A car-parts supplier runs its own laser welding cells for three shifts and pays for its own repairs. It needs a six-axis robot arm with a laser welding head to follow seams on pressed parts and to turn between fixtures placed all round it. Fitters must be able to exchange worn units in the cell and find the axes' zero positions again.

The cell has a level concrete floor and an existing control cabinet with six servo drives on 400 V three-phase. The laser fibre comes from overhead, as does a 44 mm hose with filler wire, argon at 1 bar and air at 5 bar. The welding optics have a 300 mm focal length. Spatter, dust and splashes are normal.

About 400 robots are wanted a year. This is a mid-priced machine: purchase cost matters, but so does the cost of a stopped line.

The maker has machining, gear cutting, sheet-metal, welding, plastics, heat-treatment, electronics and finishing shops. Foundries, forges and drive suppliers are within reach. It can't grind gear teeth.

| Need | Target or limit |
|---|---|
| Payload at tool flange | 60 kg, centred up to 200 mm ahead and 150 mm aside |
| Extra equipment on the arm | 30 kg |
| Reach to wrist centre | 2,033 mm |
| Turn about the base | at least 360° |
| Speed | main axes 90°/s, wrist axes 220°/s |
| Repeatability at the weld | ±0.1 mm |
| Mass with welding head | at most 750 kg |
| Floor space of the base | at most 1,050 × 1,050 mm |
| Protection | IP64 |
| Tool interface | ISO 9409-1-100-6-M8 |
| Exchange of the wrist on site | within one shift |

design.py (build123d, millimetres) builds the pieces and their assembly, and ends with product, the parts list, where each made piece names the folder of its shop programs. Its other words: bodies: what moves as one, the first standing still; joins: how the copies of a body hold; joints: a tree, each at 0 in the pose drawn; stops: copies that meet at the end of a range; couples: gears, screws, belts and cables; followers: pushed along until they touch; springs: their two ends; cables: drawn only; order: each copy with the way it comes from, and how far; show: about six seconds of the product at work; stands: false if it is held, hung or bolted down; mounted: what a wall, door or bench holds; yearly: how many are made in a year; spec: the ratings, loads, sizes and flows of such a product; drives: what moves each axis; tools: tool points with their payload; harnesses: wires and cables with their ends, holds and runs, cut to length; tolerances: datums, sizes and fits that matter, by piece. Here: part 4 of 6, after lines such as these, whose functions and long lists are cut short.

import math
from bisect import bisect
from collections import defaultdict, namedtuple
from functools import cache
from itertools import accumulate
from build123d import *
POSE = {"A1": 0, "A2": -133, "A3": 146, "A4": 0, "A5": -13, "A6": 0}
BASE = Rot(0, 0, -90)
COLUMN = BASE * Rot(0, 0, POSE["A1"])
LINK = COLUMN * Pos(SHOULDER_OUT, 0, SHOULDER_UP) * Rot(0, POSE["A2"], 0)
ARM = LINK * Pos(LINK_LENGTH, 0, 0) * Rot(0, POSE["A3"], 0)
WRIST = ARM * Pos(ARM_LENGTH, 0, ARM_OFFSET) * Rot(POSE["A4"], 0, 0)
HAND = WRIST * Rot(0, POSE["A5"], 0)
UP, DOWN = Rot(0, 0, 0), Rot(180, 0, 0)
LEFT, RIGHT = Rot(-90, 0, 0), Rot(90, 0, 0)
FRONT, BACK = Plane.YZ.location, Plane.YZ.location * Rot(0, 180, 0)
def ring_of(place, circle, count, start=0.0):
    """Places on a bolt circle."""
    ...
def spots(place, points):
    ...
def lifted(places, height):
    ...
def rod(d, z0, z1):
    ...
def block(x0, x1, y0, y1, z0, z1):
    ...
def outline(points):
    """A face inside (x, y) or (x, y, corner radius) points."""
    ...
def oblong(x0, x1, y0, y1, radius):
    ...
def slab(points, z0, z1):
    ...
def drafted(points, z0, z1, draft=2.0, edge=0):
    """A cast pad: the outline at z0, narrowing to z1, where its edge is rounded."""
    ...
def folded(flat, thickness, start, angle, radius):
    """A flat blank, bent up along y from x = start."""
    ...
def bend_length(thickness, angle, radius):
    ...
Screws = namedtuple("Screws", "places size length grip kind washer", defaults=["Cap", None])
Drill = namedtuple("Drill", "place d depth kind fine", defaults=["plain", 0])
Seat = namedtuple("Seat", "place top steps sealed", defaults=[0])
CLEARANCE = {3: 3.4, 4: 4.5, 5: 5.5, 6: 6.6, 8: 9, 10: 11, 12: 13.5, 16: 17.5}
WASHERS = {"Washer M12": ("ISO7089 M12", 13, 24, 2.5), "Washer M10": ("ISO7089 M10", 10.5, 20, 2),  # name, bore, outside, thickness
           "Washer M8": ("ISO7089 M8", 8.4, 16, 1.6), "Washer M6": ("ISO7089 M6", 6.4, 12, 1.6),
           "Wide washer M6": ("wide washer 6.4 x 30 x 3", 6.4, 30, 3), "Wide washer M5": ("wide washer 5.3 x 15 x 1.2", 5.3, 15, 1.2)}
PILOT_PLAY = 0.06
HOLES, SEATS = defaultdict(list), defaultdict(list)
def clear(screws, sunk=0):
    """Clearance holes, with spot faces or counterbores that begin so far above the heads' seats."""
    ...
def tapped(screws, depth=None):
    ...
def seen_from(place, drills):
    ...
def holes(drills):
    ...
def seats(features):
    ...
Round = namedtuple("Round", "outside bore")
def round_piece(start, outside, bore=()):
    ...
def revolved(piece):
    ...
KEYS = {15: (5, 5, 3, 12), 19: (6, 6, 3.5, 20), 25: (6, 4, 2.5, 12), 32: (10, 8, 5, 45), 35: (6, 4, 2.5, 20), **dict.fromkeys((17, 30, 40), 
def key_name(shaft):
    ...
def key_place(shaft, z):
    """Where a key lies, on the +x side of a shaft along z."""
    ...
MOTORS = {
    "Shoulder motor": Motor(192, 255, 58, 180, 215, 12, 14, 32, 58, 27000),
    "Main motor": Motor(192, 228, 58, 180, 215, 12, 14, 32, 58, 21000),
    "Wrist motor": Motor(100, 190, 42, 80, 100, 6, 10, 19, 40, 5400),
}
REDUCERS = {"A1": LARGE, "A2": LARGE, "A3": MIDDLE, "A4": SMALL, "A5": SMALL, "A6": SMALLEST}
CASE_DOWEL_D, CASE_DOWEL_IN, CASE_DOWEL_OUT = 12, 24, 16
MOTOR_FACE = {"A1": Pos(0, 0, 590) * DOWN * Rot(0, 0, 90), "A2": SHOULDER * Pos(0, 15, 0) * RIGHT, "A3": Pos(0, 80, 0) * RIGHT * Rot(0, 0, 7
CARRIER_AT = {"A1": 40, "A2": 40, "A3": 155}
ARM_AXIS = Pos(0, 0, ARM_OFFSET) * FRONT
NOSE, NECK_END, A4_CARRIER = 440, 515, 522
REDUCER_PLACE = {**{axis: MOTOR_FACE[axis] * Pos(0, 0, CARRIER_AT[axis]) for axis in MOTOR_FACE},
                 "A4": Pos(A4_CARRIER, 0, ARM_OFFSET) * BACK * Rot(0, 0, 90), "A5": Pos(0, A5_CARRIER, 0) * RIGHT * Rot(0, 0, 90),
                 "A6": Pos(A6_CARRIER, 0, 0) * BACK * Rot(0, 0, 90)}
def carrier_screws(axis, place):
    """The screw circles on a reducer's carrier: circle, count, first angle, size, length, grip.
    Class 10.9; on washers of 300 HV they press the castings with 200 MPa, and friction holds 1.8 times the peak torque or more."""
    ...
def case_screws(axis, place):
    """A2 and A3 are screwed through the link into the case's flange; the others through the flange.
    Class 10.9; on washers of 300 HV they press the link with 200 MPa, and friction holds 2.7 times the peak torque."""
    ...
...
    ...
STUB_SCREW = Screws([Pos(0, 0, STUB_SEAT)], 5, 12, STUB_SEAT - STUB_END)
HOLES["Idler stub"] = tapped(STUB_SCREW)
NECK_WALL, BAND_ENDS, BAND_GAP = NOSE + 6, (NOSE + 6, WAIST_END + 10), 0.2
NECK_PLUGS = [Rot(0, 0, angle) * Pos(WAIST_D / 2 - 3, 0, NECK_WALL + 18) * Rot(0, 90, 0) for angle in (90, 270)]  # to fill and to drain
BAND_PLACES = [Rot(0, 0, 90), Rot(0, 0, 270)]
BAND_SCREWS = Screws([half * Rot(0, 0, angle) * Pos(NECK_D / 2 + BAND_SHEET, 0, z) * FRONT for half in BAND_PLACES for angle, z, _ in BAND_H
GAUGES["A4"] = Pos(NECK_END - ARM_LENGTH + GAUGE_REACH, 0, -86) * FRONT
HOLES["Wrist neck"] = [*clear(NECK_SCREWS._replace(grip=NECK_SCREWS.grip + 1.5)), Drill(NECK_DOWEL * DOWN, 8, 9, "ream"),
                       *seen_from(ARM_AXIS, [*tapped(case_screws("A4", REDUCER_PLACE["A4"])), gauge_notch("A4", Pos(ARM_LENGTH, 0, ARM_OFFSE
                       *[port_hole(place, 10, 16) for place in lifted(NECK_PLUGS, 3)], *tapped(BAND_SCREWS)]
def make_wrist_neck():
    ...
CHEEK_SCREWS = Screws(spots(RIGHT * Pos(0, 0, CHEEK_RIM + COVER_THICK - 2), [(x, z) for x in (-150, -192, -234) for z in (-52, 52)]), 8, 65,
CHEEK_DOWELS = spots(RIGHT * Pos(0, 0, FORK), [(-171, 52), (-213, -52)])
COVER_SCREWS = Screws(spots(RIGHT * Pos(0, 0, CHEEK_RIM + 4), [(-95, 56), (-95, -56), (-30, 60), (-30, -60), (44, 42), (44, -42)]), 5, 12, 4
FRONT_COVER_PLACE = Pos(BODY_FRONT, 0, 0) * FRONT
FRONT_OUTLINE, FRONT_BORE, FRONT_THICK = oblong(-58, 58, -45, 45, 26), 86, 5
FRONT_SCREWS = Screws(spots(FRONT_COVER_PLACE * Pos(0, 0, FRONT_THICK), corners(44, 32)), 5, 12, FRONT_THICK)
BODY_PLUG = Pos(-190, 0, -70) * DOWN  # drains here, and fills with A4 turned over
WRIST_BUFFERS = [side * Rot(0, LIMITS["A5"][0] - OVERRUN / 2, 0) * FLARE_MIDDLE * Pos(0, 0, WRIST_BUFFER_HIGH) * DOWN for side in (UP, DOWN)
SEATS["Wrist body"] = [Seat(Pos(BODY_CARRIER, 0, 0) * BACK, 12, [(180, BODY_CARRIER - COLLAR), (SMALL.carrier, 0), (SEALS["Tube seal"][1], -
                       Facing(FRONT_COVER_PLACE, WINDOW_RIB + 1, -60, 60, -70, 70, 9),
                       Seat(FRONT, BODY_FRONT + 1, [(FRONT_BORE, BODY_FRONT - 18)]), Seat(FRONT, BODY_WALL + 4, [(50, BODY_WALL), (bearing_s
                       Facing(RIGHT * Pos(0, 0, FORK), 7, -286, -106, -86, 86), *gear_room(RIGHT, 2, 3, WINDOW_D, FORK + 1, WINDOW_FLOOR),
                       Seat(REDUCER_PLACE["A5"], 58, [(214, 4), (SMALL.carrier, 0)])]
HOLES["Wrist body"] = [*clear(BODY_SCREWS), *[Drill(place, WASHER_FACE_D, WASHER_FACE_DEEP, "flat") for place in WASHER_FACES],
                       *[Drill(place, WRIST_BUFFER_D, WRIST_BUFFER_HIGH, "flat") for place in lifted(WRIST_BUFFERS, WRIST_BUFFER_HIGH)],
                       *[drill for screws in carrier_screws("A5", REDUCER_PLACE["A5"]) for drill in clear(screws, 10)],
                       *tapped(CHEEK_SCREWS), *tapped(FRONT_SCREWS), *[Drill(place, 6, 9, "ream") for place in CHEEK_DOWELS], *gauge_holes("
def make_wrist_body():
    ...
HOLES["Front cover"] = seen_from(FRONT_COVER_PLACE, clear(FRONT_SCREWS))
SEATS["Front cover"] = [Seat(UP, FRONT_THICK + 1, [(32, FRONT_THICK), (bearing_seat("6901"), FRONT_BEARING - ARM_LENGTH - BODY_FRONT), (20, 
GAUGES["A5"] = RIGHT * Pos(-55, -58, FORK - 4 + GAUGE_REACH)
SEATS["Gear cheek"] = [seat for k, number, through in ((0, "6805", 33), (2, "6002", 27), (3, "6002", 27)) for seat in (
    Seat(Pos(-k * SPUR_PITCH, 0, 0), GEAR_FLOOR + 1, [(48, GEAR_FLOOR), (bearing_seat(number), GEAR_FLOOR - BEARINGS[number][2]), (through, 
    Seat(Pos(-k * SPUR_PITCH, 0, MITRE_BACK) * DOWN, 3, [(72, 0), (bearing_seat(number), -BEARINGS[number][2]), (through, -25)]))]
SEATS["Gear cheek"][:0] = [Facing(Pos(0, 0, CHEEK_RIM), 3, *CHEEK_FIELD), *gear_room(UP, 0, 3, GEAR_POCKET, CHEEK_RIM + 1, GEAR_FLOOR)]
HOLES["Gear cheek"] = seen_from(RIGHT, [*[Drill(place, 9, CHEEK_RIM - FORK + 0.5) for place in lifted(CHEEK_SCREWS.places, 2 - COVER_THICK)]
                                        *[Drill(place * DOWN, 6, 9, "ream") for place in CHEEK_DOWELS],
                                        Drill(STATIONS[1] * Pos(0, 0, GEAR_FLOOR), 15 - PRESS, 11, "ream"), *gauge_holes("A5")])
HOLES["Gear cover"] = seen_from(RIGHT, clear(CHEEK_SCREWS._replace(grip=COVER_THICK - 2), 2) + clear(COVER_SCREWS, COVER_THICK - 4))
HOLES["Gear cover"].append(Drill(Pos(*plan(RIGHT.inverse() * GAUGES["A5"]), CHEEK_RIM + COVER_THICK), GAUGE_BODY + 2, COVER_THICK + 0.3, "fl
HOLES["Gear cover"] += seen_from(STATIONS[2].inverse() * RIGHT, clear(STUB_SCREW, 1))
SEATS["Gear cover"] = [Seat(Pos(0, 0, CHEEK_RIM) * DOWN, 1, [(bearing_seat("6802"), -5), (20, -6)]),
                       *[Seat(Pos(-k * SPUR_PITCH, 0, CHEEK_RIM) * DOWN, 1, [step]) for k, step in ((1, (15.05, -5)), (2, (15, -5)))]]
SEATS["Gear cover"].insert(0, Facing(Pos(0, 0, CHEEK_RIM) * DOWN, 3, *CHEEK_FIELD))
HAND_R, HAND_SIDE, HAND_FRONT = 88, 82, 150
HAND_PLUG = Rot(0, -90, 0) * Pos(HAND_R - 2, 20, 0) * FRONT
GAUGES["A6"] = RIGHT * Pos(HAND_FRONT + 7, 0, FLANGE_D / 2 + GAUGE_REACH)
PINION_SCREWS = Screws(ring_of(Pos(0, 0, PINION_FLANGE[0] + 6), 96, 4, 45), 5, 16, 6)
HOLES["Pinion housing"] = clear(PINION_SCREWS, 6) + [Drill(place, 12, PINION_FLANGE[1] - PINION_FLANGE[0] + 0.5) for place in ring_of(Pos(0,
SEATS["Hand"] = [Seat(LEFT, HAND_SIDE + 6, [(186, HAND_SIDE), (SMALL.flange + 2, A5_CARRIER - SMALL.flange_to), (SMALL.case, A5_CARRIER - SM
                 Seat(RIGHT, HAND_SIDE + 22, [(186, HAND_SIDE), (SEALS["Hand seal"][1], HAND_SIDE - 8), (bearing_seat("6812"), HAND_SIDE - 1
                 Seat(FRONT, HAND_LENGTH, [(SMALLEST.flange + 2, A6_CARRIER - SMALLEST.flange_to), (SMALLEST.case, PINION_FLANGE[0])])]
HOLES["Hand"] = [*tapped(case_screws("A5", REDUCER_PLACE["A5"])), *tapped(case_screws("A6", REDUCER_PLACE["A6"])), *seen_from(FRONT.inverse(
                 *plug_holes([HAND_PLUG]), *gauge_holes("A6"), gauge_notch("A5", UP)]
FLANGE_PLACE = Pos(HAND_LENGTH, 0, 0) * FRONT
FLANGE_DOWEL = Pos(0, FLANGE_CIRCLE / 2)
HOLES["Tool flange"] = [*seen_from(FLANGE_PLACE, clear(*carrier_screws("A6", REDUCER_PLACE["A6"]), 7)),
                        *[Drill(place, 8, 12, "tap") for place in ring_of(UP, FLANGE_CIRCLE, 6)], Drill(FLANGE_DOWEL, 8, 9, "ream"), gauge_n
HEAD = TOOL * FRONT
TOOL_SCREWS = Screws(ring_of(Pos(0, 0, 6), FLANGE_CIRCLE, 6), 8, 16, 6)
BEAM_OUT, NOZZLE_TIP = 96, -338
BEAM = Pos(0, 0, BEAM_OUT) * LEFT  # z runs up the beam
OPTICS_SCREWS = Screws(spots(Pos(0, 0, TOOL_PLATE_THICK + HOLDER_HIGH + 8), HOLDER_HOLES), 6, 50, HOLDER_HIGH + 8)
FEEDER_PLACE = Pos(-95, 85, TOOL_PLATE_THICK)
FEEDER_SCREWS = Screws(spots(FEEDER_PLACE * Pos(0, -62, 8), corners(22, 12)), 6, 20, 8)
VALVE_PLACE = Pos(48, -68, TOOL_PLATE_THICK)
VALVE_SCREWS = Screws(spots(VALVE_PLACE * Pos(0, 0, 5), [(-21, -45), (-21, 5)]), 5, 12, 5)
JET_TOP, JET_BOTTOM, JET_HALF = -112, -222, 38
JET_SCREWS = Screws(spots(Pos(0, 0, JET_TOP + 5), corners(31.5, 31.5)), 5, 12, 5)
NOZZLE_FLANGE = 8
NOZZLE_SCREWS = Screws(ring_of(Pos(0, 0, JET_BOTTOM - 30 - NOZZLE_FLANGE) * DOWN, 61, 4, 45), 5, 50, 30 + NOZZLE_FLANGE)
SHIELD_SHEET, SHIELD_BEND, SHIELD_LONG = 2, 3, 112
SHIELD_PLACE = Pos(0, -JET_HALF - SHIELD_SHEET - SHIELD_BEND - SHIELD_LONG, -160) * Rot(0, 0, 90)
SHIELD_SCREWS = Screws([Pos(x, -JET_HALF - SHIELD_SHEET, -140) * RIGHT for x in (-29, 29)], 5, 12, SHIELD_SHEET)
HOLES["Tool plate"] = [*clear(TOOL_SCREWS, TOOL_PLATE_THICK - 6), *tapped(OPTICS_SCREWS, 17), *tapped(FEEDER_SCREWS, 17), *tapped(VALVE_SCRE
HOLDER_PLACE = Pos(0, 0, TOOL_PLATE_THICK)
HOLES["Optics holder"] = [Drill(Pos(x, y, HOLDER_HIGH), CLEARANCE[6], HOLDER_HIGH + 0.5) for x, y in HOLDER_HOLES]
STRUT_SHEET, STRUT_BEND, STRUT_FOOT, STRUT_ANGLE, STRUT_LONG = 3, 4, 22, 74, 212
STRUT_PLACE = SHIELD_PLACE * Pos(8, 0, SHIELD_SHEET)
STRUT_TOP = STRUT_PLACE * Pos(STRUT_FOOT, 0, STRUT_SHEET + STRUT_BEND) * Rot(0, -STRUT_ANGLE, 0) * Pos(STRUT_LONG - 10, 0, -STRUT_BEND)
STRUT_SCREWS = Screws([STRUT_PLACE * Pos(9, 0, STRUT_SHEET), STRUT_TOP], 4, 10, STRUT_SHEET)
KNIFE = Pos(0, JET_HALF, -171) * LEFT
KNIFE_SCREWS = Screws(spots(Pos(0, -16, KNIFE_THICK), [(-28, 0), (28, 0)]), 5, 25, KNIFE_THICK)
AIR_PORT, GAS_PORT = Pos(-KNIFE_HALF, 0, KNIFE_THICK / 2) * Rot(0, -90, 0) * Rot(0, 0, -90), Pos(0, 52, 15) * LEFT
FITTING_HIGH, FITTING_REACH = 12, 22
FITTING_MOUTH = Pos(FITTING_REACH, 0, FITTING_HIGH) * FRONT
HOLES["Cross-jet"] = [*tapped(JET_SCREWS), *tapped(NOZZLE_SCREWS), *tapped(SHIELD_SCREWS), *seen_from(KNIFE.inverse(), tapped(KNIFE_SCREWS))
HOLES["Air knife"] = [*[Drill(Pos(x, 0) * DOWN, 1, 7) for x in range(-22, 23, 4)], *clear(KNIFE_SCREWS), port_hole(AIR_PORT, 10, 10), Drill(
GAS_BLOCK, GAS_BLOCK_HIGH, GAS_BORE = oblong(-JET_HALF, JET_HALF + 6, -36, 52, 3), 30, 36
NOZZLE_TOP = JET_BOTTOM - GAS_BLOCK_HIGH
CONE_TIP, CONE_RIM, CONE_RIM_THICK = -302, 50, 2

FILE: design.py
BEAM_CONE = Round([(14, CONE_TIP), (26, CONE_TIP + 8), (26, JET_BOTTOM - CONE_RIM_THICK), (CONE_RIM - PILOT_PLAY, JET_BOTTOM - CONE_RIM_THICK), (CONE_RIM - PILOT_PLAY, JET_BOTTOM)], [])
HOLES["Beam cone"] = [Drill(Pos(0, 0, JET_BOTTOM), 21, 68), Drill(Pos(0, 0, JET_BOTTOM), 9, JET_BOTTOM - CONE_TIP + 1)]
SEATS["Gas block"] = [Seat(UP, GAS_BLOCK_HIGH, [(CONE_RIM, GAS_BLOCK_HIGH - CONE_RIM_THICK), (GAS_BORE, -0.5)])]
# A strip on the far side of the gas block aims the filler wire at the focus, 14 mm under the nozzle
TIP_SHEET, TIP_BEND, TIP_ANGLE, TIP_LEG, TIP_TAB = 4, 5, 30, 87, 14
TIP_HOLDER = Pos(-JET_HALF, 0, JET_BOTTOM) * Rot(0, -90, 0) * Rot(0, 0, 180)
TIP_HOLDER_SCREWS = Screws(spots(Pos(0, 0, TIP_SHEET), [(8, 0), (22, 0)]), 5, 12, TIP_SHEET)
TIP_PLACE = TIP_HOLDER * Pos(TIP_LEG, 0, TIP_SHEET + TIP_BEND) * Rot(0, -TIP_ANGLE, 0) * Pos(TIP_TAB, 0, -TIP_BEND)
WIRE_TIP = Round([(3, -46), (6, -38), (6, -12), (8, -12), (8, 0), (13, 0), (13, 14)], [(1.4, -46), (1.4, 6), (10, 6), (10, 14)])
HOLES["Gas block"] = [*[Drill(place, CLEARANCE[5], GAS_BLOCK_HIGH + 0.5) for place in ring_of(Pos(0, 0, GAS_BLOCK_HIGH), 61, 4, 45)],
                      port_hole(GAS_PORT, 10, 10), Drill(GAS_PORT, 5, 36), *seen_from(TIP_HOLDER.inverse() * Pos(0, 0, NOZZLE_TOP), tapped(TIP_HOLDER_SCREWS))]


def tip_holder_flat():
    hole = TIP_LEG + bend_length(TIP_SHEET, TIP_ANGLE, TIP_BEND) + TIP_TAB
    return plate_flat(oblong(0, hole + 12, -15, 15, 4), [TIP_HOLDER_SCREWS, Screws([Pos(hole, 0)], 8, 12, TIP_SHEET)])


def make_wire_tip_holder():
    with BuildPart() as holder:
        add(folded(tip_holder_flat(), TIP_SHEET, TIP_LEG, TIP_ANGLE, TIP_BEND))
    return holder.part


def make_gas_block():
    """Leads the shielding gas into the ring between beam cone and nozzle."""
    with BuildPart() as gas:
        extrude(outline(GAS_BLOCK), GAS_BLOCK_HIGH)
        add(seats(SEATS["Gas block"]) + holes(HOLES["Gas block"]), mode=Mode.SUBTRACT)
    return gas.part


def make_beam_cone():
    return make_round(BEAM_CONE, HOLES["Beam cone"])


NOZZLE = Round([(30, NOZZLE_TIP), (48, NOZZLE_TIP + 18), (48, NOZZLE_TOP - NOZZLE_FLANGE), (71, NOZZLE_TOP - NOZZLE_FLANGE), (72, NOZZLE_TOP - NOZZLE_FLANGE + 0.5), (72, NOZZLE_TOP)],
               [(22, NOZZLE_TIP), (22, NOZZLE_TIP + 8), (36, NOZZLE_TIP + 26), (36, NOZZLE_TOP)])
HOLES["Nozzle"] = clear(NOZZLE_SCREWS._replace(grip=NOZZLE_FLANGE))


def make_nozzle():
    return make_round(NOZZLE, HOLES["Nozzle"])


def shield_flat():
    up = SHIELD_LONG + bend_length(SHIELD_SHEET, 90, SHIELD_BEND) - SHIELD_SHEET - SHIELD_BEND
    return plate_flat(oblong(0, up + 30, -56, 56, 5), [SHIELD_SCREWS._replace(places=spots(UP, [(up + 20, -29), (up + 20, 29)])),
                                                       STRUT_SCREWS._replace(places=[SHIELD_PLACE.inverse() * STRUT_SCREWS.places[0]])])


def make_spatter_shield():
    with BuildPart() as shield:
        add(folded(shield_flat(), SHIELD_SHEET, SHIELD_LONG, 90, SHIELD_BEND))
    return shield.part


def strut_flat():
    end = STRUT_FOOT + bend_length(STRUT_SHEET, STRUT_ANGLE, STRUT_BEND) + STRUT_LONG
    return plate_flat(oblong(0, end, -9, 9, 4), [STRUT_SCREWS._replace(places=spots(UP, [(9, 0), (end - 10, 0)]))])


def make_shield_strut():
    with BuildPart() as strut:
        add(folded(strut_flat(), STRUT_SHEET, STRUT_FOOT, STRUT_ANGLE, STRUT_BEND))
    return strut.part


def make_wire_feeder():
    with BuildPart() as feeder:
        add([slab(oblong(-32, 32, -84, 35, 5), 0, 8), drafted(oblong(-30, 30, -35, 160, 8), 8, 105, 1, 3)])
        add([Pos(0, 0, 45) * LEFT * rod(54, 150, 185), Pos(0, 112, 0) * rod(56, 100, 150), Pos(0, 50, 0) * rod(34, 100, 140), Pos(0, 50, 0) * rod(22, 140, 165)])
        add([Pos(0, 25, 82) * FRONT * rod(36, 25, 34), Pos(10, -10, 0) * rod(18, 100, 150)])
        add(holes(seen_from(FEEDER_PLACE, clear(FEEDER_SCREWS))), mode=Mode.SUBTRACT)
    return feeder.part


def make_elbow_fitting():
    with BuildPart() as elbow:
        add([rod(10, -8, 0), rod(13, 4, FITTING_HIGH + 7), FITTING_MOUTH * rod(12, -FITTING_REACH, 0)])
        with BuildSketch():
            RegularPolygon(7, 6, major_radius=False)
        extrude(amount=4)
        add([rod(4, -8, FITTING_HIGH + 3), FITTING_MOUTH * rod(3.5, -FITTING_REACH, 0), FITTING_MOUTH * rod(6, -12, 0)], mode=Mode.SUBTRACT)
    return elbow.part


def make_gas_valve():
    with BuildPart() as valve:
        add([slab(oblong(-28, 15, -55, 30, 3), 0, 5), block(-10, 14, -30, 30, 5, 22)])
        add(Pos(8, 0, 36) * LEFT * revolved(round_piece(-70, [(22, -52), (14, -38), (44, 38), (22, 44)])))
        add(holes(seen_from(VALVE_PLACE, clear(VALVE_SCREWS))), mode=Mode.SUBTRACT)
    return valve.part


# ---------------------------------------------------------------- Hose bracket on the arm
HOSE_D = 44
HOSE_SLEEVE = round_piece(-62, [(56, -44), (63, -CLAMP_LONG / 2), (CLAMP_BORES["Large"], CLAMP_LONG / 2), (63, 36), (54, 50)], [(HOSE_D, 50)])
HOSE_BEND, HOSE_FOOT, HOSE_UPRIGHT, HOSE_FACE = 12, 320, 128, -116
HOSE_BRACKET = Pos(TOP_PAD.position.X, HOSE_FACE + HOSE_BEND + HOSE_FOOT, TOP_PAD.position.Z) * Rot(0, 0, -90)
OUTRIGGER_PLACE = Pos(0, HOSE_FACE + HOSE_BRACKET_SHEET, 0) * RIGHT
OUTRIGGER = [(-252, 285, 8), (-135, 300, 10), (-125, 350, 10), (20, 350, 14), (72, 392, 8), (52, 424, 8), (-20, 392, 20), (-135, 404, 10), (-252, 390, 8)]
OUTRIGGER_SCREWS = Screws([Pos(TOP_PAD.position.X, HOSE_FACE + HOSE_BRACKET_SHEET, z) * LEFT for z in (310, 370)], 8, 16, HOSE_BRACKET_SHEET)
HOSE_CLAMP = Pos(25, HOSE_FACE + HOSE_BRACKET_SHEET, 386) * LEFT * Rot(0, 0, 55)
HOSE_CLAMP_SCREWS = clamp_screws(HOSE_CLAMP, CLAMP_CAP, 70)
VALVE_BLOCK = Pos(TOP_PAD.position.X, 150, TOP_PAD.position.Z + HOSE_BRACKET_SHEET)
VALVE_BLOCK_SCREWS = Screws(spots(VALVE_BLOCK, [(0, y, 6) for y in (-48, 48)]), 5, 12, 6)
HOLES["Hose bracket"] = seen_from(HOSE_BRACKET, tapped(OUTRIGGER_SCREWS, 11) + tapped(VALVE_BLOCK_SCREWS, 10))
HOLES["Hose outrigger"] = seen_from(OUTRIGGER_PLACE, tapped(HOSE_CLAMP_SCREWS, 11))


def hose_bracket_flat():
    end = HOSE_FOOT + bend_length(HOSE_BRACKET_SHEET, 90, HOSE_BEND) + HOSE_UPRIGHT
    return plate_flat(oblong(0, end, -28, 28, 6), [HOSE_BRACKET_SCREWS._replace(places=[HOSE_BRACKET.inverse() * place for place in HOSE_BRACKET_SCREWS.places])])


def make_hose_bracket():
    with BuildPart() as bracket:
        add(folded(hose_bracket_flat(), HOSE_BRACKET_SHEET, HOSE_FOOT, 90, HOSE_BEND))
        add(holes(HOLES["Hose bracket"]), mode=Mode.SUBTRACT)
    return bracket.part

def outrigger_flat():
    return plate_flat(OUTRIGGER, [OUTRIGGER_SCREWS._replace(places=[OUTRIGGER_PLACE.inverse() * place for place in OUTRIGGER_SCREWS.places])])


def make_hose_outrigger():
    with BuildPart() as outrigger:
        extrude(outrigger_flat(), HOSE_BRACKET_SHEET)
        add(holes(HOLES["Hose outrigger"]), mode=Mode.SUBTRACT)
    return outrigger.part


def make_valve_block():
    with BuildPart() as valves:
        add([block(-22, 22, -55, 55, 0, 6), block(-22, 22, -41, 41, 6, 18)])
        with Locations([(0, y, 29) for y in (-30, -10, 10, 30)]):
            Box(52, 17, 22)
        add(holes(seen_from(VALVE_BLOCK, clear(VALVE_BLOCK_SCREWS))), mode=Mode.SUBTRACT)
    return valves.part


# ---------------------------------------------------------------- Where each copy goes, in the order of assembly
FRAMES = {"base": BASE, "column": COLUMN, "link": LINK, "arm": ARM, "wrist": WRIST, "hand": HAND, "flange": HEAD}
PLACES, BODIES, JOINS, SCREW_SIZES = defaultdict(list), {name: [] for name in FRAMES}, [], {}


def point(place, *at):
    return [round(v, 3) for v in (place * Pos(*at or (0, 0, 0))).position]


def heading(place, *way):
    return [round(v, 6) for v in (place * Pos(*way or (0, 0, 1))).position - place.position]


# Keys (P9), dowels (m6), seals and the hand's bearing on its trunnion (j6) are drawn at nominal size and listed as pressed
# The small bearings are set with retaining compound too, which isn't drawn
def copy(piece, on, place, press=None):
    """Enters one copy on a body; press names the copy that it is pressed into or onto."""
    PLACES[piece].append(place)
    name = f"{piece}-{len(PLACES[piece])}"
    BODIES.setdefault(on, []).append(name)
    if press:
        JOINS.append([name, press, "press"])
    return name


class Bench:
    """A list of assembly steps. Things come in along a place's z: from +z if the travel is positive.
    A travel may also be a list of moves in that place's frame, from the seat outward."""

    def __init__(self, name=""):
        self.name, self.steps = name, []

    def put(self, copies, place, travel):
        if isinstance(travel, list):
            way = {"path": [heading(place, *move) for move in travel]}
        else:
            way = {"from": heading(place, 0, 0, math.copysign(1, travel)), "travel": abs(travel)}
        self.steps.append({"put": copies, **(way if self.steps else {})})

    def fit(self, piece, on, place, travel=30, press=None, along=None):
        name = copy(piece, on, place, press)
        self.put([name], along or place, travel)
        return name

    def fit_all(self, piece, on, places, travel=30, press=None):
        return [self.fit(piece, on, FRAMES[on] * place, travel, press) for place in places]

    def mount(self, group, place, travel):
        self.steps.append({"group": group.name, "steps": group.steps})
        self.put([f"@{group.name}"], place, travel)

    def screw(self, screws, on, frame=None, sunk=2, painted=False, aside=None):
        piece = f"{screws.kind} screw M{screws.size}x{screws.length}" + " painted" * painted
        SCREW_SIZES[piece] = screws.kind, screws.size, screws.length
        by_way = defaultdict(list)
        for place in screws.places:
            place = (frame or FRAMES[on]) * place
            by_way[tuple(round(v, 3) + 0 for v in heading(place))].append(place)
        for places in by_way.values():
            if screws.washer:
                self.put([copy(screws.washer, on, place) for place in places], places[0], 10)
                places = lifted(places, WASHERS[screws.washer][3])
            self.put([copy(piece, on, place) for place in places], places[0], [(0, 0, screws.length + sunk), aside] if aside else screws.length + sunk)

    def key(self, shaft, on, place, z, press):
        self.fit(key_name(shaft), on, place * key_place(shaft, z), KEYS[shaft][2] + 1, press)

    def bearing(self, number, place, travel, inner, outer):
        """inner, outer: the body of each ring, and the copy that it sits on or in."""
        self.put([copy(f"Bearing {number} {ring}", on, place, seat) for ring, (on, seat) in (("inner", inner), ("outer", outer))], place, travel)

    def keys(self, name, on, place):
        for z in SHAFTS[name].keys:
            self.key(SHAFTS[name].size, on, place, z, f"{name}-1")

    def mitre(self, name, on, place, apex=UP, travel=-30):
        """Shim, keys and mitre gear on a shaft."""
        size = SHAFTS[name].size
        self.fit(f"Shim {size}", on, place * apex, travel)
        self.keys(name, on, place)
        self.fit({15: "Mitre gear", 25: "Hollow mitre gear"}[size], on, place * apex, travel, f"{name}-1")


MOTOR_COPIES, PLUG_COPIES, CLAMP_COPIES = {}, {}, {}


def motor_group(axis, kind, on, place, rotor_body, turn=0):
    group, shaft = Bench(f"{axis} motor"), place * Rot(0, 0, turn)
    parts = {part: copy(f"{kind} {part}", *((rotor_body, shaft) if part == "rotor" else (on, place))) for part in ("stator", "rotor", "brake", "resolver")}
    group.put(list(parts.values()), place, 1)
    group.key(MOTORS[kind].shaft, rotor_body, shaft, motor_key(MOTORS[kind]), parts["rotor"])
    MOTOR_COPIES[axis] = dict(parts, kind=kind, on=on, place=place)
    return group


def reducer_group(axis, place, case_body, carrier_body, input_body=None, case_place=None, turn=0):
    group, unit = Bench(f"{axis} reducer"), REDUCERS[axis]
    parts = [copy(f"{axis} reducer case", case_body, case_place or place), copy(f"{axis} reducer carrier", carrier_body, place)]
    parts += [copy(f"{axis} main bearing", case_body, place * Pos(0, 0, z)) for z in main_bearing_heights(unit)]
    if input_body:
        parts.append(copy(f"{axis} reducer input", input_body, place * Rot(0, 0, turn)))
    group.put(parts, place, 1)
    for bore, cord, z in o_rings(axis):
        on, travel = (carrier_body, -10) if z < cord else (case_body, 30)
        group.fit(f"O-ring {bore}", on, place * Pos(0, 0, z), travel)
    if axis in MOTOR_FACE:
        for dowel in lifted(case_dowels(axis, case_place or place), -CASE_DOWEL_IN):
            group.fit("Dowel 12", case_body, dowel, 130, parts[0])
    return group


def fit_main_motor(axis, on):
    kind, place, rotor = AXIS_MOTORS[axis], FRAMES[on] * MOTOR_FACE[axis], f"{axis} rotor"
    group = motor_group(axis, kind, on, place, rotor)
    group.fit(f"{axis} input gear", rotor, place, 60)
    group.screw(input_screw(axis), rotor, FRAMES[on], sunk=80)
    LINE.mount(group, place, -CARRIER_AT[axis] - 450)
    LINE.screw(motor_screws(MOTORS[kind], MOTOR_FACE[axis]), on)


def fit_input_seal(group, axis, on, housing):
    group.fit("Input seal", on, FRAMES[on] * REDUCER_PLACE[axis] * Pos(0, 0, input_seal_floor(axis)), 130, housing)


LINE = Bench()

# A1
LINE.fit("Base frame", "base", BASE)
LINE.fit_all("Drain valve", "base", [DRAIN_PORT])
LINE.mount(reducer_group("A1", COLUMN * REDUCER_PLACE["A1"], "base", "column"), BASE, 60)
LINE.screw(case_screws("A1", UP)._replace(places=A1_SEATS[2:]), "base")
LINE.fit_all("Stop dog", "base", [DOG], 110)
LINE.screw(DOG_SCREWS, "base")
bench = Bench("column")
bench.fit("Column", "column", COLUMN)
for axis in ("A1", "A2"):
    fit_input_seal(bench, axis, "column", "Column-1")
bench.fit("Stop slider", "A1 slider", COLUMN * TRACK, -30)
keeper = Bench("stop keeper")
keeper.fit_all("Stop keeper", "column", lifted([TRACK], -KEEPER_SHEET))
keeper.fit_all("Crush tube", "column", CRUSH_TUBES)
keeper.fit_all("Nut M4", "column", [place * DOWN for place in lifted(CRUSH_SCREWS.places, -CRUSH_SCREWS.grip)], [(25, 0, 0)])
keeper.screw(CRUSH_SCREWS, "column")
bench.mount(keeper, COLUMN, -30)
bench.screw(KEEPER_SCREWS, "column")
LINE.mount(bench, BASE, 120)
LINE.screw(*carrier_screws("A1", REDUCER_PLACE["A1"]), "column")
fit_main_motor("A1", "column")

# A2
LINE.mount(reducer_group("A2", COLUMN * REDUCER_PLACE["A2"], "link", "column", case_place=LINK * LINK_REDUCERS["A2"]), COLUMN * RIGHT, 150)
LINE.screw(*carrier_screws("A2", REDUCER_PLACE["A2"]), "column")
fit_main_motor("A2", "column")
LINE.fit("Link", "link", LINK, 120, along=LINK * RIGHT)
LINE.screw(case_screws("A2", LINK_REDUCERS["A2"]), "link")

# A3
LINE.mount(reducer_group("A3", ARM * REDUCER_PLACE["A3"], "link", "arm", case_place=LINK * LINK_REDUCERS["A3"]), LINK * LEFT, 100)
LINE.screw(case_screws("A3", LINK_REDUCERS["A3"]), "link")
bench = Bench("arm")
bench.fit("Arm", "arm", ARM)
fit_input_seal(bench, "A3", "arm", "Arm-1")
LINE.mount(bench, ARM * LEFT, 120)
LINE.screw(*carrier_screws("A3", REDUCER_PLACE["A3"]), "arm")
fit_main_motor("A3", "arm")

# The wrist is built, shimmed and filled on the bench: neck, A4 reducer, body and the three input shafts
SHAFT_LINE, NECK = ARM * ARM_AXIS * Rot(0, 0, 90), ARM * ARM_AXIS


def on_line(z):
    return SHAFT_LINE * Pos(0, 0, z)


def tube_group(axis):
    name = DRIVE_TUBES[axis]
    group = Bench(name)
    JOINS.append([group.fit(name, name, SHAFT_LINE), group.fit(f"{axis} spline sleeve", name, SHAFT_LINE), "weld"])
    return group


wrist = Bench("wrist")
wrist.fit("Wrist neck", "arm", NECK)
shaft = Bench("A4 input shaft")
shaft.fit("A4 input shaft", "A4 tube", SHAFT_LINE)
shaft.keys("A4 input shaft", "A4 tube", SHAFT_LINE)
for piece, z in (("Tail needle bearing", TAIL_NEEDLE), ("Hollow shaft seal", TAIL_SEAL)):
    shaft.fit(piece, "A4 tube", on_line(z), -50, "A4 input shaft-1")
bench = reducer_group("A4", ARM * REDUCER_PLACE["A4"], "arm", "wrist", "A4 tube")
bench.mount(shaft, SHAFT_LINE, -60)
JOINS.append(["A4 input shaft-1", "A4 reducer input-1", "press"])
wrist.mount(bench, SHAFT_LINE, 110)
wrist.screw(case_screws("A4", REDUCER_PLACE["A4"]), "arm")
wrist.fit("Neck seal", "arm", on_line(NECK_WALL), -45, "Wrist neck-1")
wrist.fit_all("Neck plug", "arm", [ARM_AXIS * place for place in NECK_PLUGS], 25)
bench = Bench("wrist body")
bench.fit("Wrist body", "wrist", WRIST)
bench.fit("Tube seal", "wrist", on_line(A4_CARRIER + 1), -20, "Wrist body-1")
wrist.mount(bench, SHAFT_LINE, 30)
wrist.screw(*carrier_screws("A4", REDUCER_PLACE["A4"]), "wrist", ARM)
shaft = Bench("A5 input shaft")
shaft.fit("A5 input shaft", "A5 tube", SHAFT_LINE)
for piece, z, travel in (("Needle bearing", NEEDLES[0], -25), ("Shaft seal", NEEDLES[0] - 3, -15), ("Needle bearing", NEEDLES[1], 15)):
    shaft.fit(piece, "A5 tube", on_line(z), travel, "A5 input shaft-1")
shaft.bearing("6005", on_line(A5_BEARING), 40, ("A5 tube", "A5 input shaft-1"), ("wrist", "Wrist body-1"))
shaft.mitre("A5 input shaft", "A5 tube", SHAFT_LINE, Pos(0, 0, APEX["A5"]) * DOWN)
wrist.mount(shaft, SHAFT_LINE, 320)
shaft = Bench("A6 input shaft")
shaft.fit("A6 input shaft", "A6 shaft", SHAFT_LINE)
shaft.mitre("A6 input shaft", "A6 shaft", SHAFT_LINE, Pos(0, 0, APEX["A6"]) * DOWN, -75)
bench = Bench("front cover")
bench.fit("Front cover", "wrist", WRIST * FRONT_COVER_PLACE)
bench.bearing("6901", on_line(FRONT_BEARING), 25, ("A6 shaft", "A6 input shaft-1"), ("wrist", "Front cover-1"))
shaft.mount(bench, SHAFT_LINE, 15)
shaft.screw(SHAFT_END_SCREW, "A6 shaft", SHAFT_LINE)
shaft.fit("Sealing cap", "wrist", WRIST * FRONT_COVER_PLACE * Pos(0, 0, FRONT_THICK) * DOWN, -10, "Front cover-1")
wrist.mount(shaft, SHAFT_LINE, 330)
wrist.screw(FRONT_SCREWS, "wrist")

# The hand with the A5 and A6 reducers
hand = Bench("hand")
hand.fit("Hand", "hand", HAND)
hand.bearing("6812", HAND * RIGHT * Pos(0, 0, HAND_SIDE - 19), 30, ("wrist", "Gear cheek-1"), ("hand", "Hand-1"))
hand.fit("Hand seal", "hand", HAND * LEFT * Pos(0, 0, -HAND_SIDE), -20, "Hand-1")
hand.mount(reducer_group("A5", WRIST * REDUCER_PLACE["A5"], "hand", "wrist", "A5 axle", HAND * REDUCER_PLACE["A5"]), HAND * LEFT, 60)
hand.screw(case_screws("A5", REDUCER_PLACE["A5"]), "hand", painted=True)
PINION_LINE = HAND * FRONT * Rot(0, 0, 90 - POSE["A5"])  # the hand's tilt has rolled the pinion on its wheel
pinion, rings = Bench("A6 pinion"), (("A6 pinion", "A6 pinion shaft-1"), ("hand", "Pinion housing-1"))
pinion.fit("Pinion housing", "hand", HAND * FRONT)
pinion.bearing("6002", PINION_LINE * Pos(0, 0, PINION_BEARINGS[1]), 25, *rings)
pinion.fit("A6 pinion shaft", "A6 pinion", PINION_LINE * DOWN, 100)
pinion.bearing("6002", PINION_LINE * Pos(0, 0, PINION_BEARINGS[0]), -40, *rings)
pinion.mitre("A6 pinion shaft", "A6 pinion", PINION_LINE * DOWN, DOWN)
hand.mount(pinion, PINION_LINE, 150)
hand.screw(PINION_SCREWS, "hand", HAND * FRONT)
hand.mount(reducer_group("A6", HAND * REDUCER_PLACE["A6"], "hand", "flange", "A6 pinion", turn=POSE["A5"]), PINION_LINE, 70)
hand.screw(case_screws("A6", REDUCER_PLACE["A6"]), "hand")
wrist.mount(hand, WRIST * RIGHT, 200)
for screws in carrier_screws("A5", REDUCER_PLACE["A5"]):
    wrist.screw(screws, "wrist", painted=True)

# The gear cheek; a quarter turn moves a wheel on by half a tooth
cheek = Bench("gear cheek")
cheek.fit("Gear cheek", "wrist", WRIST * RIGHT)
cheek.fit("Seal sleeve", "wrist", WRIST * RIGHT, -50, "Gear cheek-1")
for name, k, number in (("A6 axle", 0, "6805"), ("A6 cross shaft", 2, "6002"), ("A5 cross shaft", 3, "6002")):
    place, rings = WRIST * STATIONS[k], ((name, f"{name}-1"), ("wrist", "Gear cheek-1"))
    cheek.bearing(number, place * Pos(0, 0, GEAR_FLOOR - BEARINGS[number][2]), 50, *rings)
    cheek.fit(name, name, place, -100)
    cheek.bearing(number, place * Pos(0, 0, MITRE_BACK), -40, *rings)
    if name == "A5 cross shaft":
        cheek.fit("Long spacer", name, place * Pos(0, 0, GEAR_FLOOR), 40)
    cheek.mitre(name, name, place)
    cheek.fit("Drive gear" if k else "Axle gear", name, place * Pos(0, 0, (OUTER_GEARS if k == 3 else GEAR_FLOOR) + SPUR_HUB), 40, f"{name}-1")


def fit_idler(group, name, k, level, turn, pin, travel):
    place, idler = WRIST * STATIONS[k] * Pos(0, 0, level + SPUR_HUB) * Rot(0, 0, turn), Bench(name)
    idler.bearing("6002", place, -15, ("wrist", pin), (name, idler.fit("Idler gear", name, place)))
    group.mount(idler, place, travel)


bench = Bench("idlers")
bench.fit("Idler pin", "wrist", WRIST * STATIONS[1], press="Gear cheek-1")
fit_idler(bench, "A6 idler", 1, GEAR_FLOOR, 90, "Idler pin-1", -30)
fit_idler(bench, "A5 second idler", 1, OUTER_GEARS, 0, "Idler pin-1", 30)
bench.fit("Short spacer", "wrist", WRIST * STATIONS[1] * Pos(0, 0, GEAR_FLOOR), -20)
cheek.mount(bench, WRIST * RIGHT, 50)
AXLE_LINE = WRIST * RIGHT * Rot(0, 0, 90)
bench = Bench("A5 axle")
bench.fit("A5 axle", "A5 axle", AXLE_LINE)
bench.keys("A5 axle", "A5 axle", AXLE_LINE)
bench.fit("Drive gear", "A5 axle", AXLE_LINE * Pos(0, 0, CHEEK_RIM - SPUR_HUB) * DOWN, -30, "A5 axle-1")
cheek.mount(bench, AXLE_LINE, 220)
wrist.fit_all("Dowel 6", "wrist", lifted(CHEEK_DOWELS, -8), 20, "Wrist body-1")
wrist.mount(cheek, AXLE_LINE, 180)
bench = Bench("gear cover")
bench.fit("Gear cover", "wrist", WRIST * RIGHT)
bench.bearing("6802", AXLE_LINE * Pos(0, 0, CHEEK_RIM), -10, ("A5 axle", "A5 axle-1"), ("wrist", "Gear cover-1"))
bench.fit("Idler stub", "wrist", WRIST * STATIONS[2], -15, "Gear cover-1")
bench.screw(STUB_SCREW, "wrist", WRIST * STATIONS[2])
fit_idler(bench, "A5 first idler", 2, OUTER_GEARS, 90, "Idler stub-1", -20)
wrist.mount(bench, AXLE_LINE, 25)
wrist.screw(CHEEK_SCREWS, "wrist")
wrist.screw(COVER_SCREWS, "wrist")
wrist.fit("Tool flange", "flange", HAND * FLANGE_PLACE)
wrist.screw(*carrier_screws("A6", REDUCER_PLACE["A6"]), "flange", HAND)
wrist.fit_all("Wrist buffer", "wrist", WRIST_BUFFERS, 12, "Wrist body-1")
LINE.fit("Dowel 8", "arm", NECK * NECK_DOWEL * Pos(0, 0, -8), 20, "Arm-1")
LINE.mount(wrist, SHAFT_LINE, 80)
LINE.screw(NECK_SCREWS, "arm", NECK, sunk=40)
for half in BAND_PLACES:
    LINE.fit("Neck band", "arm", NECK * half, 100, along=NECK * half * LEFT)
LINE.screw(BAND_SCREWS, "arm", NECK, painted=True)

# The tubes slide onto the wrist's splines from behind. Once a tube's bearing is seated, in the arm or in the motor plate,
# its motor's rimless pulley slides into the belt, the jack screws tension it, and the slide is screwed fast
for axis, number, z, housing in (("A4", "6908", BEARING_WALL, "Arm-1"), ("A5", "6906", TAIL_PAD - PLATE_THICK + PLATE_BEARING, "Motor plate-1")):
    name, rotor, place = f"{axis} tube", f"{axis} rotor", on_line(BELT_FROM[axis])
    shaft, bench, rings = tube_group(axis), Bench(f"{axis} pulley"), ((name, f"{name}-1"), ("arm", housing))
    if axis == "A4":
        shaft.bearing(number, on_line(z), -50, *rings)
    shaft.keys(name, name, SHAFT_LINE)
    pulley = bench.fit(f"{axis} pulley", name, place, press=f"{name}-1")
    for seat in (Pos(0, 0, -RIM_THICK), Pos(0, 0, PULLEY_WIDE + RIM_THICK) * DOWN):
        bench.fit("Pulley rim", name, place * seat, -10, pulley)
    shaft.mount(bench, SHAFT_LINE, -45)
    if axis == "A5":
        shaft.bearing(number, on_line(z), -15, *rings)
    LINE.mount(shaft, SHAFT_LINE, -760)
    LINE.steps.append({"put": [copy(f"{axis} belt", "arm", NECK * Pos(0, 0, BELT_FROM[axis] + 1))], "in_place": "threaded"})
    if axis == "A5":
        LINE.fit("Motor plate", "arm", ARM * PLATE_PLACE, -50)
        LINE.screw(PLATE_SCREWS, "arm")
    bench, place = motor_group(axis, "Wrist motor", "arm", ARM * WRIST_MOTOR_FACE[axis], rotor), ARM * WRIST_MOTOR_FACE[axis] * Pos(0, 0, PULLEYS["Motor pulley"][1])
    bench.fit("Motor pulley", rotor, place, 45, MOTOR_COPIES[axis]["rotor"])
    bench.screw(PULLEY_SCREW, rotor, place)
    bench.fit("Motor slide", "arm", ARM * SLIDES[axis], 60)
    bench.screw(WRIST_MOTOR_SCREWS[axis], "arm")
    bench.screw(JACK_SCREWS, "arm", ARM * SLIDES[axis])
    LINE.mount(bench, SHAFT_LINE, -90)
    LINE.screw(SLIDE_SCREWS, "arm", ARM * SLIDES[axis])
for slide, backing in zip(SLIDES.values(), ("Arm-1", "Motor plate-1")):
    JOINS.append([LINE.fit("Foam strip", "arm", ARM * slide * Pos(-SLIDE_HALF - SLIDE_GAP / 2, 0), -20), backing, "glue"])
LINE.fit("Motor spacer", "arm", ARM * WRIST_MOTOR_FACE["A6"], -70)
bench = motor_group("A6", "Wrist motor", "arm", ARM * WRIST_MOTOR_FACE["A6"], "A6 shaft", turn=-45)
bench.fit("Coupling", "A6 shaft", on_line(COUPLING_FROM), 40)
shaft = tube_group("A6")
shaft.keys("A6 shaft", "A6 shaft", SHAFT_LINE)
bench.mount(shaft, SHAFT_LINE, 30)
for size, z in COUPLING_KEYS.items():
    bench.fit("Set screw", "A6 shaft", SHAFT_LINE * set_screw_place(size, COUPLING_FROM + z), 15)
LINE.mount(bench, SHAFT_LINE, -780)
LINE.screw(SPACER_SCREWS, "arm")

# Buffers, gauges, plugs and plates
for on, places in (("column", SHOULDER_BUFFERS), ("arm", ELBOW_BUFFERS)):
    LINE.fit_all("Buffer", on, places, 16)
GAUGE_LINKS = {"A1": ("column", "Base frame"), "A2": ("column", "Link"), "A3": ("arm", "Link"), "A4": ("wrist", "Wrist neck"), "A5": ("wrist", "Hand"), "A6": ("hand", "Tool flange")}
for axis, (on, _) in GAUGE_LINKS.items():
    bench, place = Bench(f"{axis} gauge"), FRAMES[on] * GAUGES[axis]
    bench.fit("Gauge cartridge", on, place)
    bench.fit("Gauge spring", on, place * Pos(0, 0, GAUGE_FLOOR))
    shaft = Bench(f"{axis} gauge pin")
    pin = shaft.fit("Gauge pin", bench.name, place)
    JOINS.append([shaft.fit("Pin clip", bench.name, place * Pos(0, 0, PIN_CLIPS[1]), [(-6, 0, 0)]), pin, "snap"])
    bench.mount(shaft, place, 65)
    JOINS.append([bench.fit("Pin clip", bench.name, place * Pos(0, 0, PIN_CLIPS[0]), [(-6, 0, 0)]), pin, "snap"])
    LINE.mount(bench, place, 36)
LINE.fit_all("Breather", "arm", [BREATHER_PLACE], 14)
LINE.fit_all("Drain plug", "arm", lifted(METER_PORTS.values(), -METER_PLUG_SUNK), 25)
for on, places in (("column", [FILL_PORT]), ("link", LINK_PLUGS), ("wrist", [BODY_PLUG]), ("hand", [HAND_PLUG])):
    LINE.fit_all("Oil plug", on, places, 26)
LINE.fit_all("Port cap", "arm", [BELT_PORT], 15, "Arm-1")
LINE.fit_all("Rating plate", "column", [RATING_PLATE])
LINE.screw(RATING_SCREWS, "column", COLUMN * RATING_PLATE)
LINE.screw(LIFTING_BOLTS, "column")

# Boxes, board and the cable set
LINE.fit("Box bracket", "base", BASE * BRACKET, 150, along=BASE * BACK)
LINE.screw(BRACKET_SCREWS, "base")
RESOLVER_BOX, CONNECTOR_BOX = (BASE * place for place in BOXES.values())
for name, place in BOXES.items():
    LINE.fit(name, "base", BASE * place)
    LINE.screw(BOX_SCREWS, "base", BASE * place)
for piece, box, place, screws in (("Resolver board", RESOLVER_BOX, BOARD, BOARD_SCREWS), ("Data socket", RESOLVER_BOX, DATA_SOCKET, DATA_SOCKET_SCREWS),
                                  ("Motor socket", CONNECTOR_BOX, MOTOR_SOCKET, MOTOR_SOCKET_SCREWS), ("Earth bar", CONNECTOR_BOX, EARTH_BAR, EARTH_BAR_SCREWS)):
    LINE.fit(piece, "base", box * place, 120)
    LINE.screw(screws, "base", box, sunk=40)
EARTHS = {"Connector box": ("base", BOXES["Connector box"] * BOX_EARTH), "Base frame": ("base", BASE_EARTH), "Link": ("link", LINK_EARTH)}
EARTH_WASHERS = [LINE.fit("Earth washer", on, FRAMES[on] * place) for on, place in EARTHS.values()]
LINE.fit_all("Disc grommet", "column", [Pos(*DISC_PORT, DISC_UNDER) * DOWN], 15, "Column-1")
CLAMPS = {"foot": ("Large", "base", BASE_CLAMP), "hanger 1": ("Large", "column", HANGERS[0]), "hanger 2": ("Large", "column", HANGERS[1]),
          "column": ("Small", "column", COLUMN_CLAMP), "shoulder": ("Small", "link", LINK_CLAMPS[0]), "elbow": ("Small", "link", LINK_CLAMPS[1])}
CLAMP_CENTRES = {hold: FRAMES[on] * place * Pos(0, 0, CLAMP_CAP if on == "base" else CLAMP_SADDLE) for hold, (_, on, place) in CLAMPS.items()}
SADDLES = [LINE.fit(f"{size} clamp {'cap' if on == 'base' else 'saddle'}", on, CLAMP_CENTRES[hold] * DOWN, [(0, 0, -8), (0, -200, 0)] if size == "Large" else -160)
           for hold, (size, on, _) in CLAMPS.items()]
# The cable set is laid into the saddles here; earth screws, caps, clips, split grommets and plugs follow it
for on, place in EARTHS.values():
    LINE.screw(earth_screws(place), on, sunk=40, aside=(0, -200, 0) if place is BASE_EARTH else None)
for hold, (size, on, place) in CLAMPS.items():
    centre, way = CLAMP_CENTRES[hold], [(0, 0, 30), (0, 200, 0)] if size == "Large" else 100
    CLAMP_COPIES[hold] = LINE.fit(f"{size} clamp cap", on, centre, way), centre
    LINE.fit("Clamp plate", on, centre * Pos(0, 0, CLAMP_CAP), way)
    LINE.screw(BASE_CLAMP_SCREWS if on == "base" else clamp_screws(place), on)
for clip, on, places in (("Small clip", "column", [COLUMN_CLIP]), ("Large clip", "arm", ARM_CLIPS)):
    LINE.fit_all(clip, on, places, [(0, 0, 10), (0, -8, 0), (0, 0, 250)])
    LINE.screw(clip_screws(places), on)
for grommet, (name, place) in zip(PORT_GROMMETS, BOXES.items()):
    LINE.fit_all(grommet, "base", [place * Pos(BOX_PORT, 0, BOX_WALL)], 140, f"{name}-1")
LINE.fit_all("Lead grommet", "column", LEAD_GROMMETS, 15, "Column-1")
LINE.fit_all("Conduit grommet", "arm", ARM_GROMMETS, 15, "Arm-1")
LINE.fit_all("Slanted grommet", "arm", [ARM_WINDOW], 15, "Arm-1")
for axis, motor in MOTOR_COPIES.items():
    for plug, mouth in socket_mouths(MOTORS[motor["kind"]]).items():
        place = motor["place"] * mouth
        way = [(0, 0, 12), (-260, 0, 0) if axis in MOTOR_FACE else (0, 120, 0) if axis == "A5" else (0, 0, 110)]
        PLUG_COPIES[axis, plug] = LINE.fit(plug, motor["on"], place, way, motor["stator"]), place
for box in (RESOLVER_BOX, CONNECTOR_BOX):
    LINE.fit("Box lid", "base", box * Pos(0, 0, BOX_DEEP))
    LINE.screw(LID_SCREWS, "base", box)
LINE.fit("Left drum half", "base", BASE, 400, along=BASE * Rot(0, 0, DRUM_SPAN / 2) * FRONT)
LINE.fit("Drum hoop", "base", BASE, 400, along=BASE * Rot(0, 0, -HOOP_SPAN / 2) * FRONT)
LINE.steps[-1]["turn"] = {"at": [0, 0, 0], "axis": [0, 0, 1], "angle": -HOOP_SPAN / 2}
LINE.fit("Right drum half", "base", BASE, 400, along=BASE * Rot(0, 0, -DRUM_SPAN / 2) * FRONT)
LINE.screw(DRUM_SCREWS, "base")
LINE.screw(HOOP_SCREWS, "base")

# On site: hose bracket and welding head
LINE.fit_all("Hose bracket", "arm", [HOSE_BRACKET])
LINE.screw(HOSE_BRACKET_SCREWS, "arm")
LINE.fit("Hose outrigger", "arm", ARM * OUTRIGGER_PLACE, -30)
LINE.screw(OUTRIGGER_SCREWS, "arm")
HOSE_CENTRE = ARM * HOSE_CLAMP * Pos(0, 0, CLAMP_CAP)
LINE.fit("Large clamp cap", "arm", HOSE_CENTRE * DOWN, -20)
LINE.fit("Hose sleeve", "arm", HOSE_CENTRE * FRONT, 50, along=HOSE_CENTRE)
LINE.fit("Large clamp cap", "arm", HOSE_CENTRE, 40)
LINE.fit("Clamp plate", "arm", HOSE_CENTRE * Pos(0, 0, CLAMP_CAP))
LINE.screw(HOSE_CLAMP_SCREWS, "arm")
LINE.fit_all("Valve block", "arm", [VALVE_BLOCK])
LINE.screw(VALVE_BLOCK_SCREWS, "arm")
LINE.fit_all("Dowel 8", "flange", [FLANGE_DOWEL * Pos(0, 0, -8)], 20, "Tool flange-1")
LINE.fit("Tool plate", "flange", HEAD)
LINE.screw(TOOL_SCREWS, "flange")
OPTICS = HEAD * BEAM
bench = Bench("optics")
bench.fit("Welding optics", "flange", OPTICS)
bench.fit("Cross-jet", "flange", OPTICS, -20)
bench.screw(JET_SCREWS, "flange", OPTICS)
bench.fit("Air knife", "flange", OPTICS * KNIFE)
bench.screw(KNIFE_SCREWS, "flange", OPTICS * KNIFE)
gas = Bench("gas block")
gas.fit("Gas block", "flange", OPTICS * Pos(0, 0, NOZZLE_TOP))
gas.fit("Beam cone", "flange", OPTICS, 85)
bench.mount(gas, OPTICS, -20)
bench.fit("Nozzle", "flange", OPTICS, -20)
bench.screw(NOZZLE_SCREWS, "flange", OPTICS)
for port in (KNIFE * AIR_PORT, Pos(0, 0, NOZZLE_TOP) * GAS_PORT):
    bench.fit("Elbow fitting", "flange", OPTICS * port, 12)
bench.fit("Spatter shield", "flange", OPTICS * SHIELD_PLACE, along=OPTICS * RIGHT)
bench.screw(SHIELD_SCREWS, "flange", OPTICS)
bench.fit("Shield strut", "flange", OPTICS * STRUT_PLACE, along=OPTICS * STRUT_TOP)
bench.screw(STRUT_SCREWS, "flange", OPTICS)
bench.fit("Nut M4", "flange", OPTICS * STRUT_SCREWS.places[0] * Pos(0, 0, -STRUT_SHEET - SHIELD_SHEET) * DOWN, 10)
tip = Bench("wire tip")
tip.fit("Wire tip holder", "flange", OPTICS * TIP_HOLDER)
tip.fit("Wire tip", "flange", OPTICS * TIP_PLACE, 50)
tip.fit("Thin nut M8", "flange", OPTICS * TIP_PLACE * Pos(0, 0, -TIP_SHEET) * DOWN, 45)
bench.mount(tip, OPTICS * TIP_HOLDER, 40)
bench.screw(TIP_HOLDER_SCREWS, "flange", OPTICS * TIP_HOLDER)
for piece, place, screws in (("Wire feeder", FEEDER_PLACE, FEEDER_SCREWS), ("Gas valve", VALVE_PLACE, VALVE_SCREWS)):
    LINE.fit_all(piece, "flange", [place])
    LINE.screw(screws, "flange")
LINE.fit_all("Optics holder", "flange", [HOLDER_PLACE])
LINE.mount(bench, HEAD, 160)
LINE.screw(OPTICS_SCREWS, "flange")


def make_large_clamp_saddle():
    return make_clamp_half(CLAMP_BORES["Large"], CLAMP_SADDLE)


def make_large_clamp_cap():
    return make_clamp_half(CLAMP_BORES["Large"], CLAMP_CAP)


def make_small_clamp_saddle():
    return make_clamp_half(CLAMP_BORES["Small"], CLAMP_SADDLE)


def make_small_clamp_cap():
    return make_clamp_half(CLAMP_BORES["Small"], CLAMP_CAP)


def clamp_plate_flat():
    return plate_flat(oblong(-CLAMP_LONG / 2, CLAMP_LONG / 2, -CLAMP_WIDE / 2, CLAMP_WIDE / 2, 3), [clamp_screws(UP)])


def make_clamp_plate():
    with BuildPart() as plate:
        extrude(clamp_plate_flat(), CLAMP_PLATE)
    return plate.part


def placed(piece, part):
    return [place * part for place in PLACES[piece]]


if __name__ == "__main__":
    assembly = Compound(children=[
        *placed("Base frame", make_base_frame()),  # Base frame
        *placed("Drain valve", make_round(DRAIN_VALVE)),  # Drain valve
        *placed("A1 reducer case", make_reducer_case("A1")),  # A1 reducer case
        *placed("A1 reducer carrier", make_reducer_carrier("A1")),  # A1 reducer carrier
        *placed("A1 main bearing", make_main_bearing(REDUCERS["A1"])),  # A1 main bearing
        *placed("O-ring 100", make_o_ring(100, 3)),  # O-ring 100
        *placed("O-ring 323", make_o_ring(323, 3)),  # O-ring 323
        *placed("Dowel 12", make_round(round_piece(0, [(CASE_DOWEL_D, CASE_DOWEL_IN + CASE_DOWEL_OUT)]))),  # Dowel 12
        *placed("Cap screw M12x50", make_screw("Cap", 12, 50)),  # Cap screw M12x50
        *placed("Stop dog", make_stop_dog()),  # Stop dog
        *placed("Cap screw M12x70", make_screw("Cap", 12, 70)),  # Cap screw M12x70
        *placed("Column", make_column()),  # Column
        *placed("Input seal", make_seal(*SEALS["Input seal"])),  # Input seal
        *placed("Stop slider", make_stop_slider()),  # Stop slider
        *placed("Stop keeper", make_stop_keeper()),  # Stop keeper
        *placed("Crush tube", make_crush_tube()),  # Crush tube
        *placed("Cap screw M4x20", make_screw("Cap", 4, 20)),  # Cap screw M4x20
        *placed("Nut M4", make_nut(*NUTS["Nut M4"])),  # Nut M4
        *placed("Cap screw M8x25", make_screw("Cap", 8, 25)),  # Cap screw M8x25
        *placed("Washer M12", make_washer("Washer M12")),  # Washer M12

        *placed("Cap screw M12x60", make_screw("Cap", 12, 60)),  # Cap screw M12x60
        *placed("Main motor stator", make_motor_stator(MOTORS["Main motor"])),  # Main motor stator
        *placed("Main motor rotor", make_motor_rotor(MOTORS["Main motor"])),  # Main motor rotor
        *placed("Main motor brake", make_motor_ring(MOTORS["Main motor"], 0, 32)),  # Main motor brake
        *placed("Main motor resolver", make_motor_ring(MOTORS["Main motor"], -28, -12)),  # Main motor resolver
        *placed("Key 32", make_key(32)),  # Key 32
        *placed("A1 input gear", make_input_gear("A1")),  # A1 input gear
        *placed("Cap screw M12x65", make_screw("Cap", 12, 65)),  # Cap screw M12x65
        *placed("Cap screw M12x35", make_screw("Cap", 12, 35)),  # Cap screw M12x35
        *placed("A2 reducer case", make_reducer_case("A2")),  # A2 reducer case
        *placed("A2 reducer carrier", make_reducer_carrier("A2")),  # A2 reducer carrier
        *placed("A2 main bearing", make_main_bearing(REDUCERS["A2"])),  # A2 main bearing
        *placed("Shoulder motor stator", make_motor_stator(MOTORS["Shoulder motor"])),  # Shoulder motor stator
        *placed("Shoulder motor rotor", make_motor_rotor(MOTORS["Shoulder motor"])),  # Shoulder motor rotor
        *placed("Shoulder motor brake", make_motor_ring(MOTORS["Shoulder motor"], 0, 32)),  # Shoulder motor brake
        *placed("Shoulder motor resolver", make_motor_ring(MOTORS["Shoulder motor"], -28, -12)),  # Shoulder motor resolver
        *placed("A2 input gear", make_input_gear("A2")),  # A2 input gear
        *placed("Link", make_link()),  # Link
        *placed("A3 reducer case", make_reducer_case("A3")),  # A3 reducer case
        *placed("A3 reducer carrier", make_reducer_carrier("A3")),  # A3 reducer carrier
        *placed("A3 main bearing", make_main_bearing(REDUCERS["A3"])),  # A3 main bearing
        *placed("O-ring 235", make_o_ring(235, 3)),  # O-ring 235
        *placed("Washer M10", make_washer("Washer M10")),  # Washer M10
        *placed("Cap screw M10x50", make_screw("Cap", 10, 50)),  # Cap screw M10x50
        *placed("Arm", make_arm()),  # Arm
        *placed("A3 input gear", make_input_gear("A3")),  # A3 input gear
        *placed("Cap screw M12x180", make_screw("Cap", 12, 180)),  # Cap screw M12x180
        *placed("Wrist neck", make_wrist_neck()),  # Wrist neck
        *placed("A4 input shaft", make_a4_input_shaft()),  # A4 input shaft
        *placed("Key 35", make_key(35)),  # Key 35
        *placed("Tail needle bearing", make_round(TAIL_NEEDLE_BEARING)),  # Tail needle bearing
        *placed("Hollow shaft seal", make_lip_ring(*LIP_RINGS["Hollow shaft seal"])),  # Hollow shaft seal
        *placed("A4 reducer case", make_reducer_case("A4")),  # A4 reducer case
        *placed("A4 reducer carrier", make_reducer_carrier("A4")),  # A4 reducer carrier
        *placed("A4 reducer input", make_reducer_input("A4", 35)),  # A4 reducer input
        *placed("O-ring 48", make_o_ring(48, 2)),  # O-ring 48
        *placed("O-ring 90", make_o_ring(90, 2)),  # O-ring 90
        *placed("Cap screw M6x25", make_screw("Cap", 6, 25)),  # Cap screw M6x25
        *placed("Neck seal", make_seal(*SEALS["Neck seal"])),  # Neck seal
        *placed("Neck plug", make_neck_plug()),  # Neck plug
        *placed("Wrist body", make_wrist_body()),  # Wrist body
        *placed("Tube seal", make_seal(*SEALS["Tube seal"])),  # Tube seal
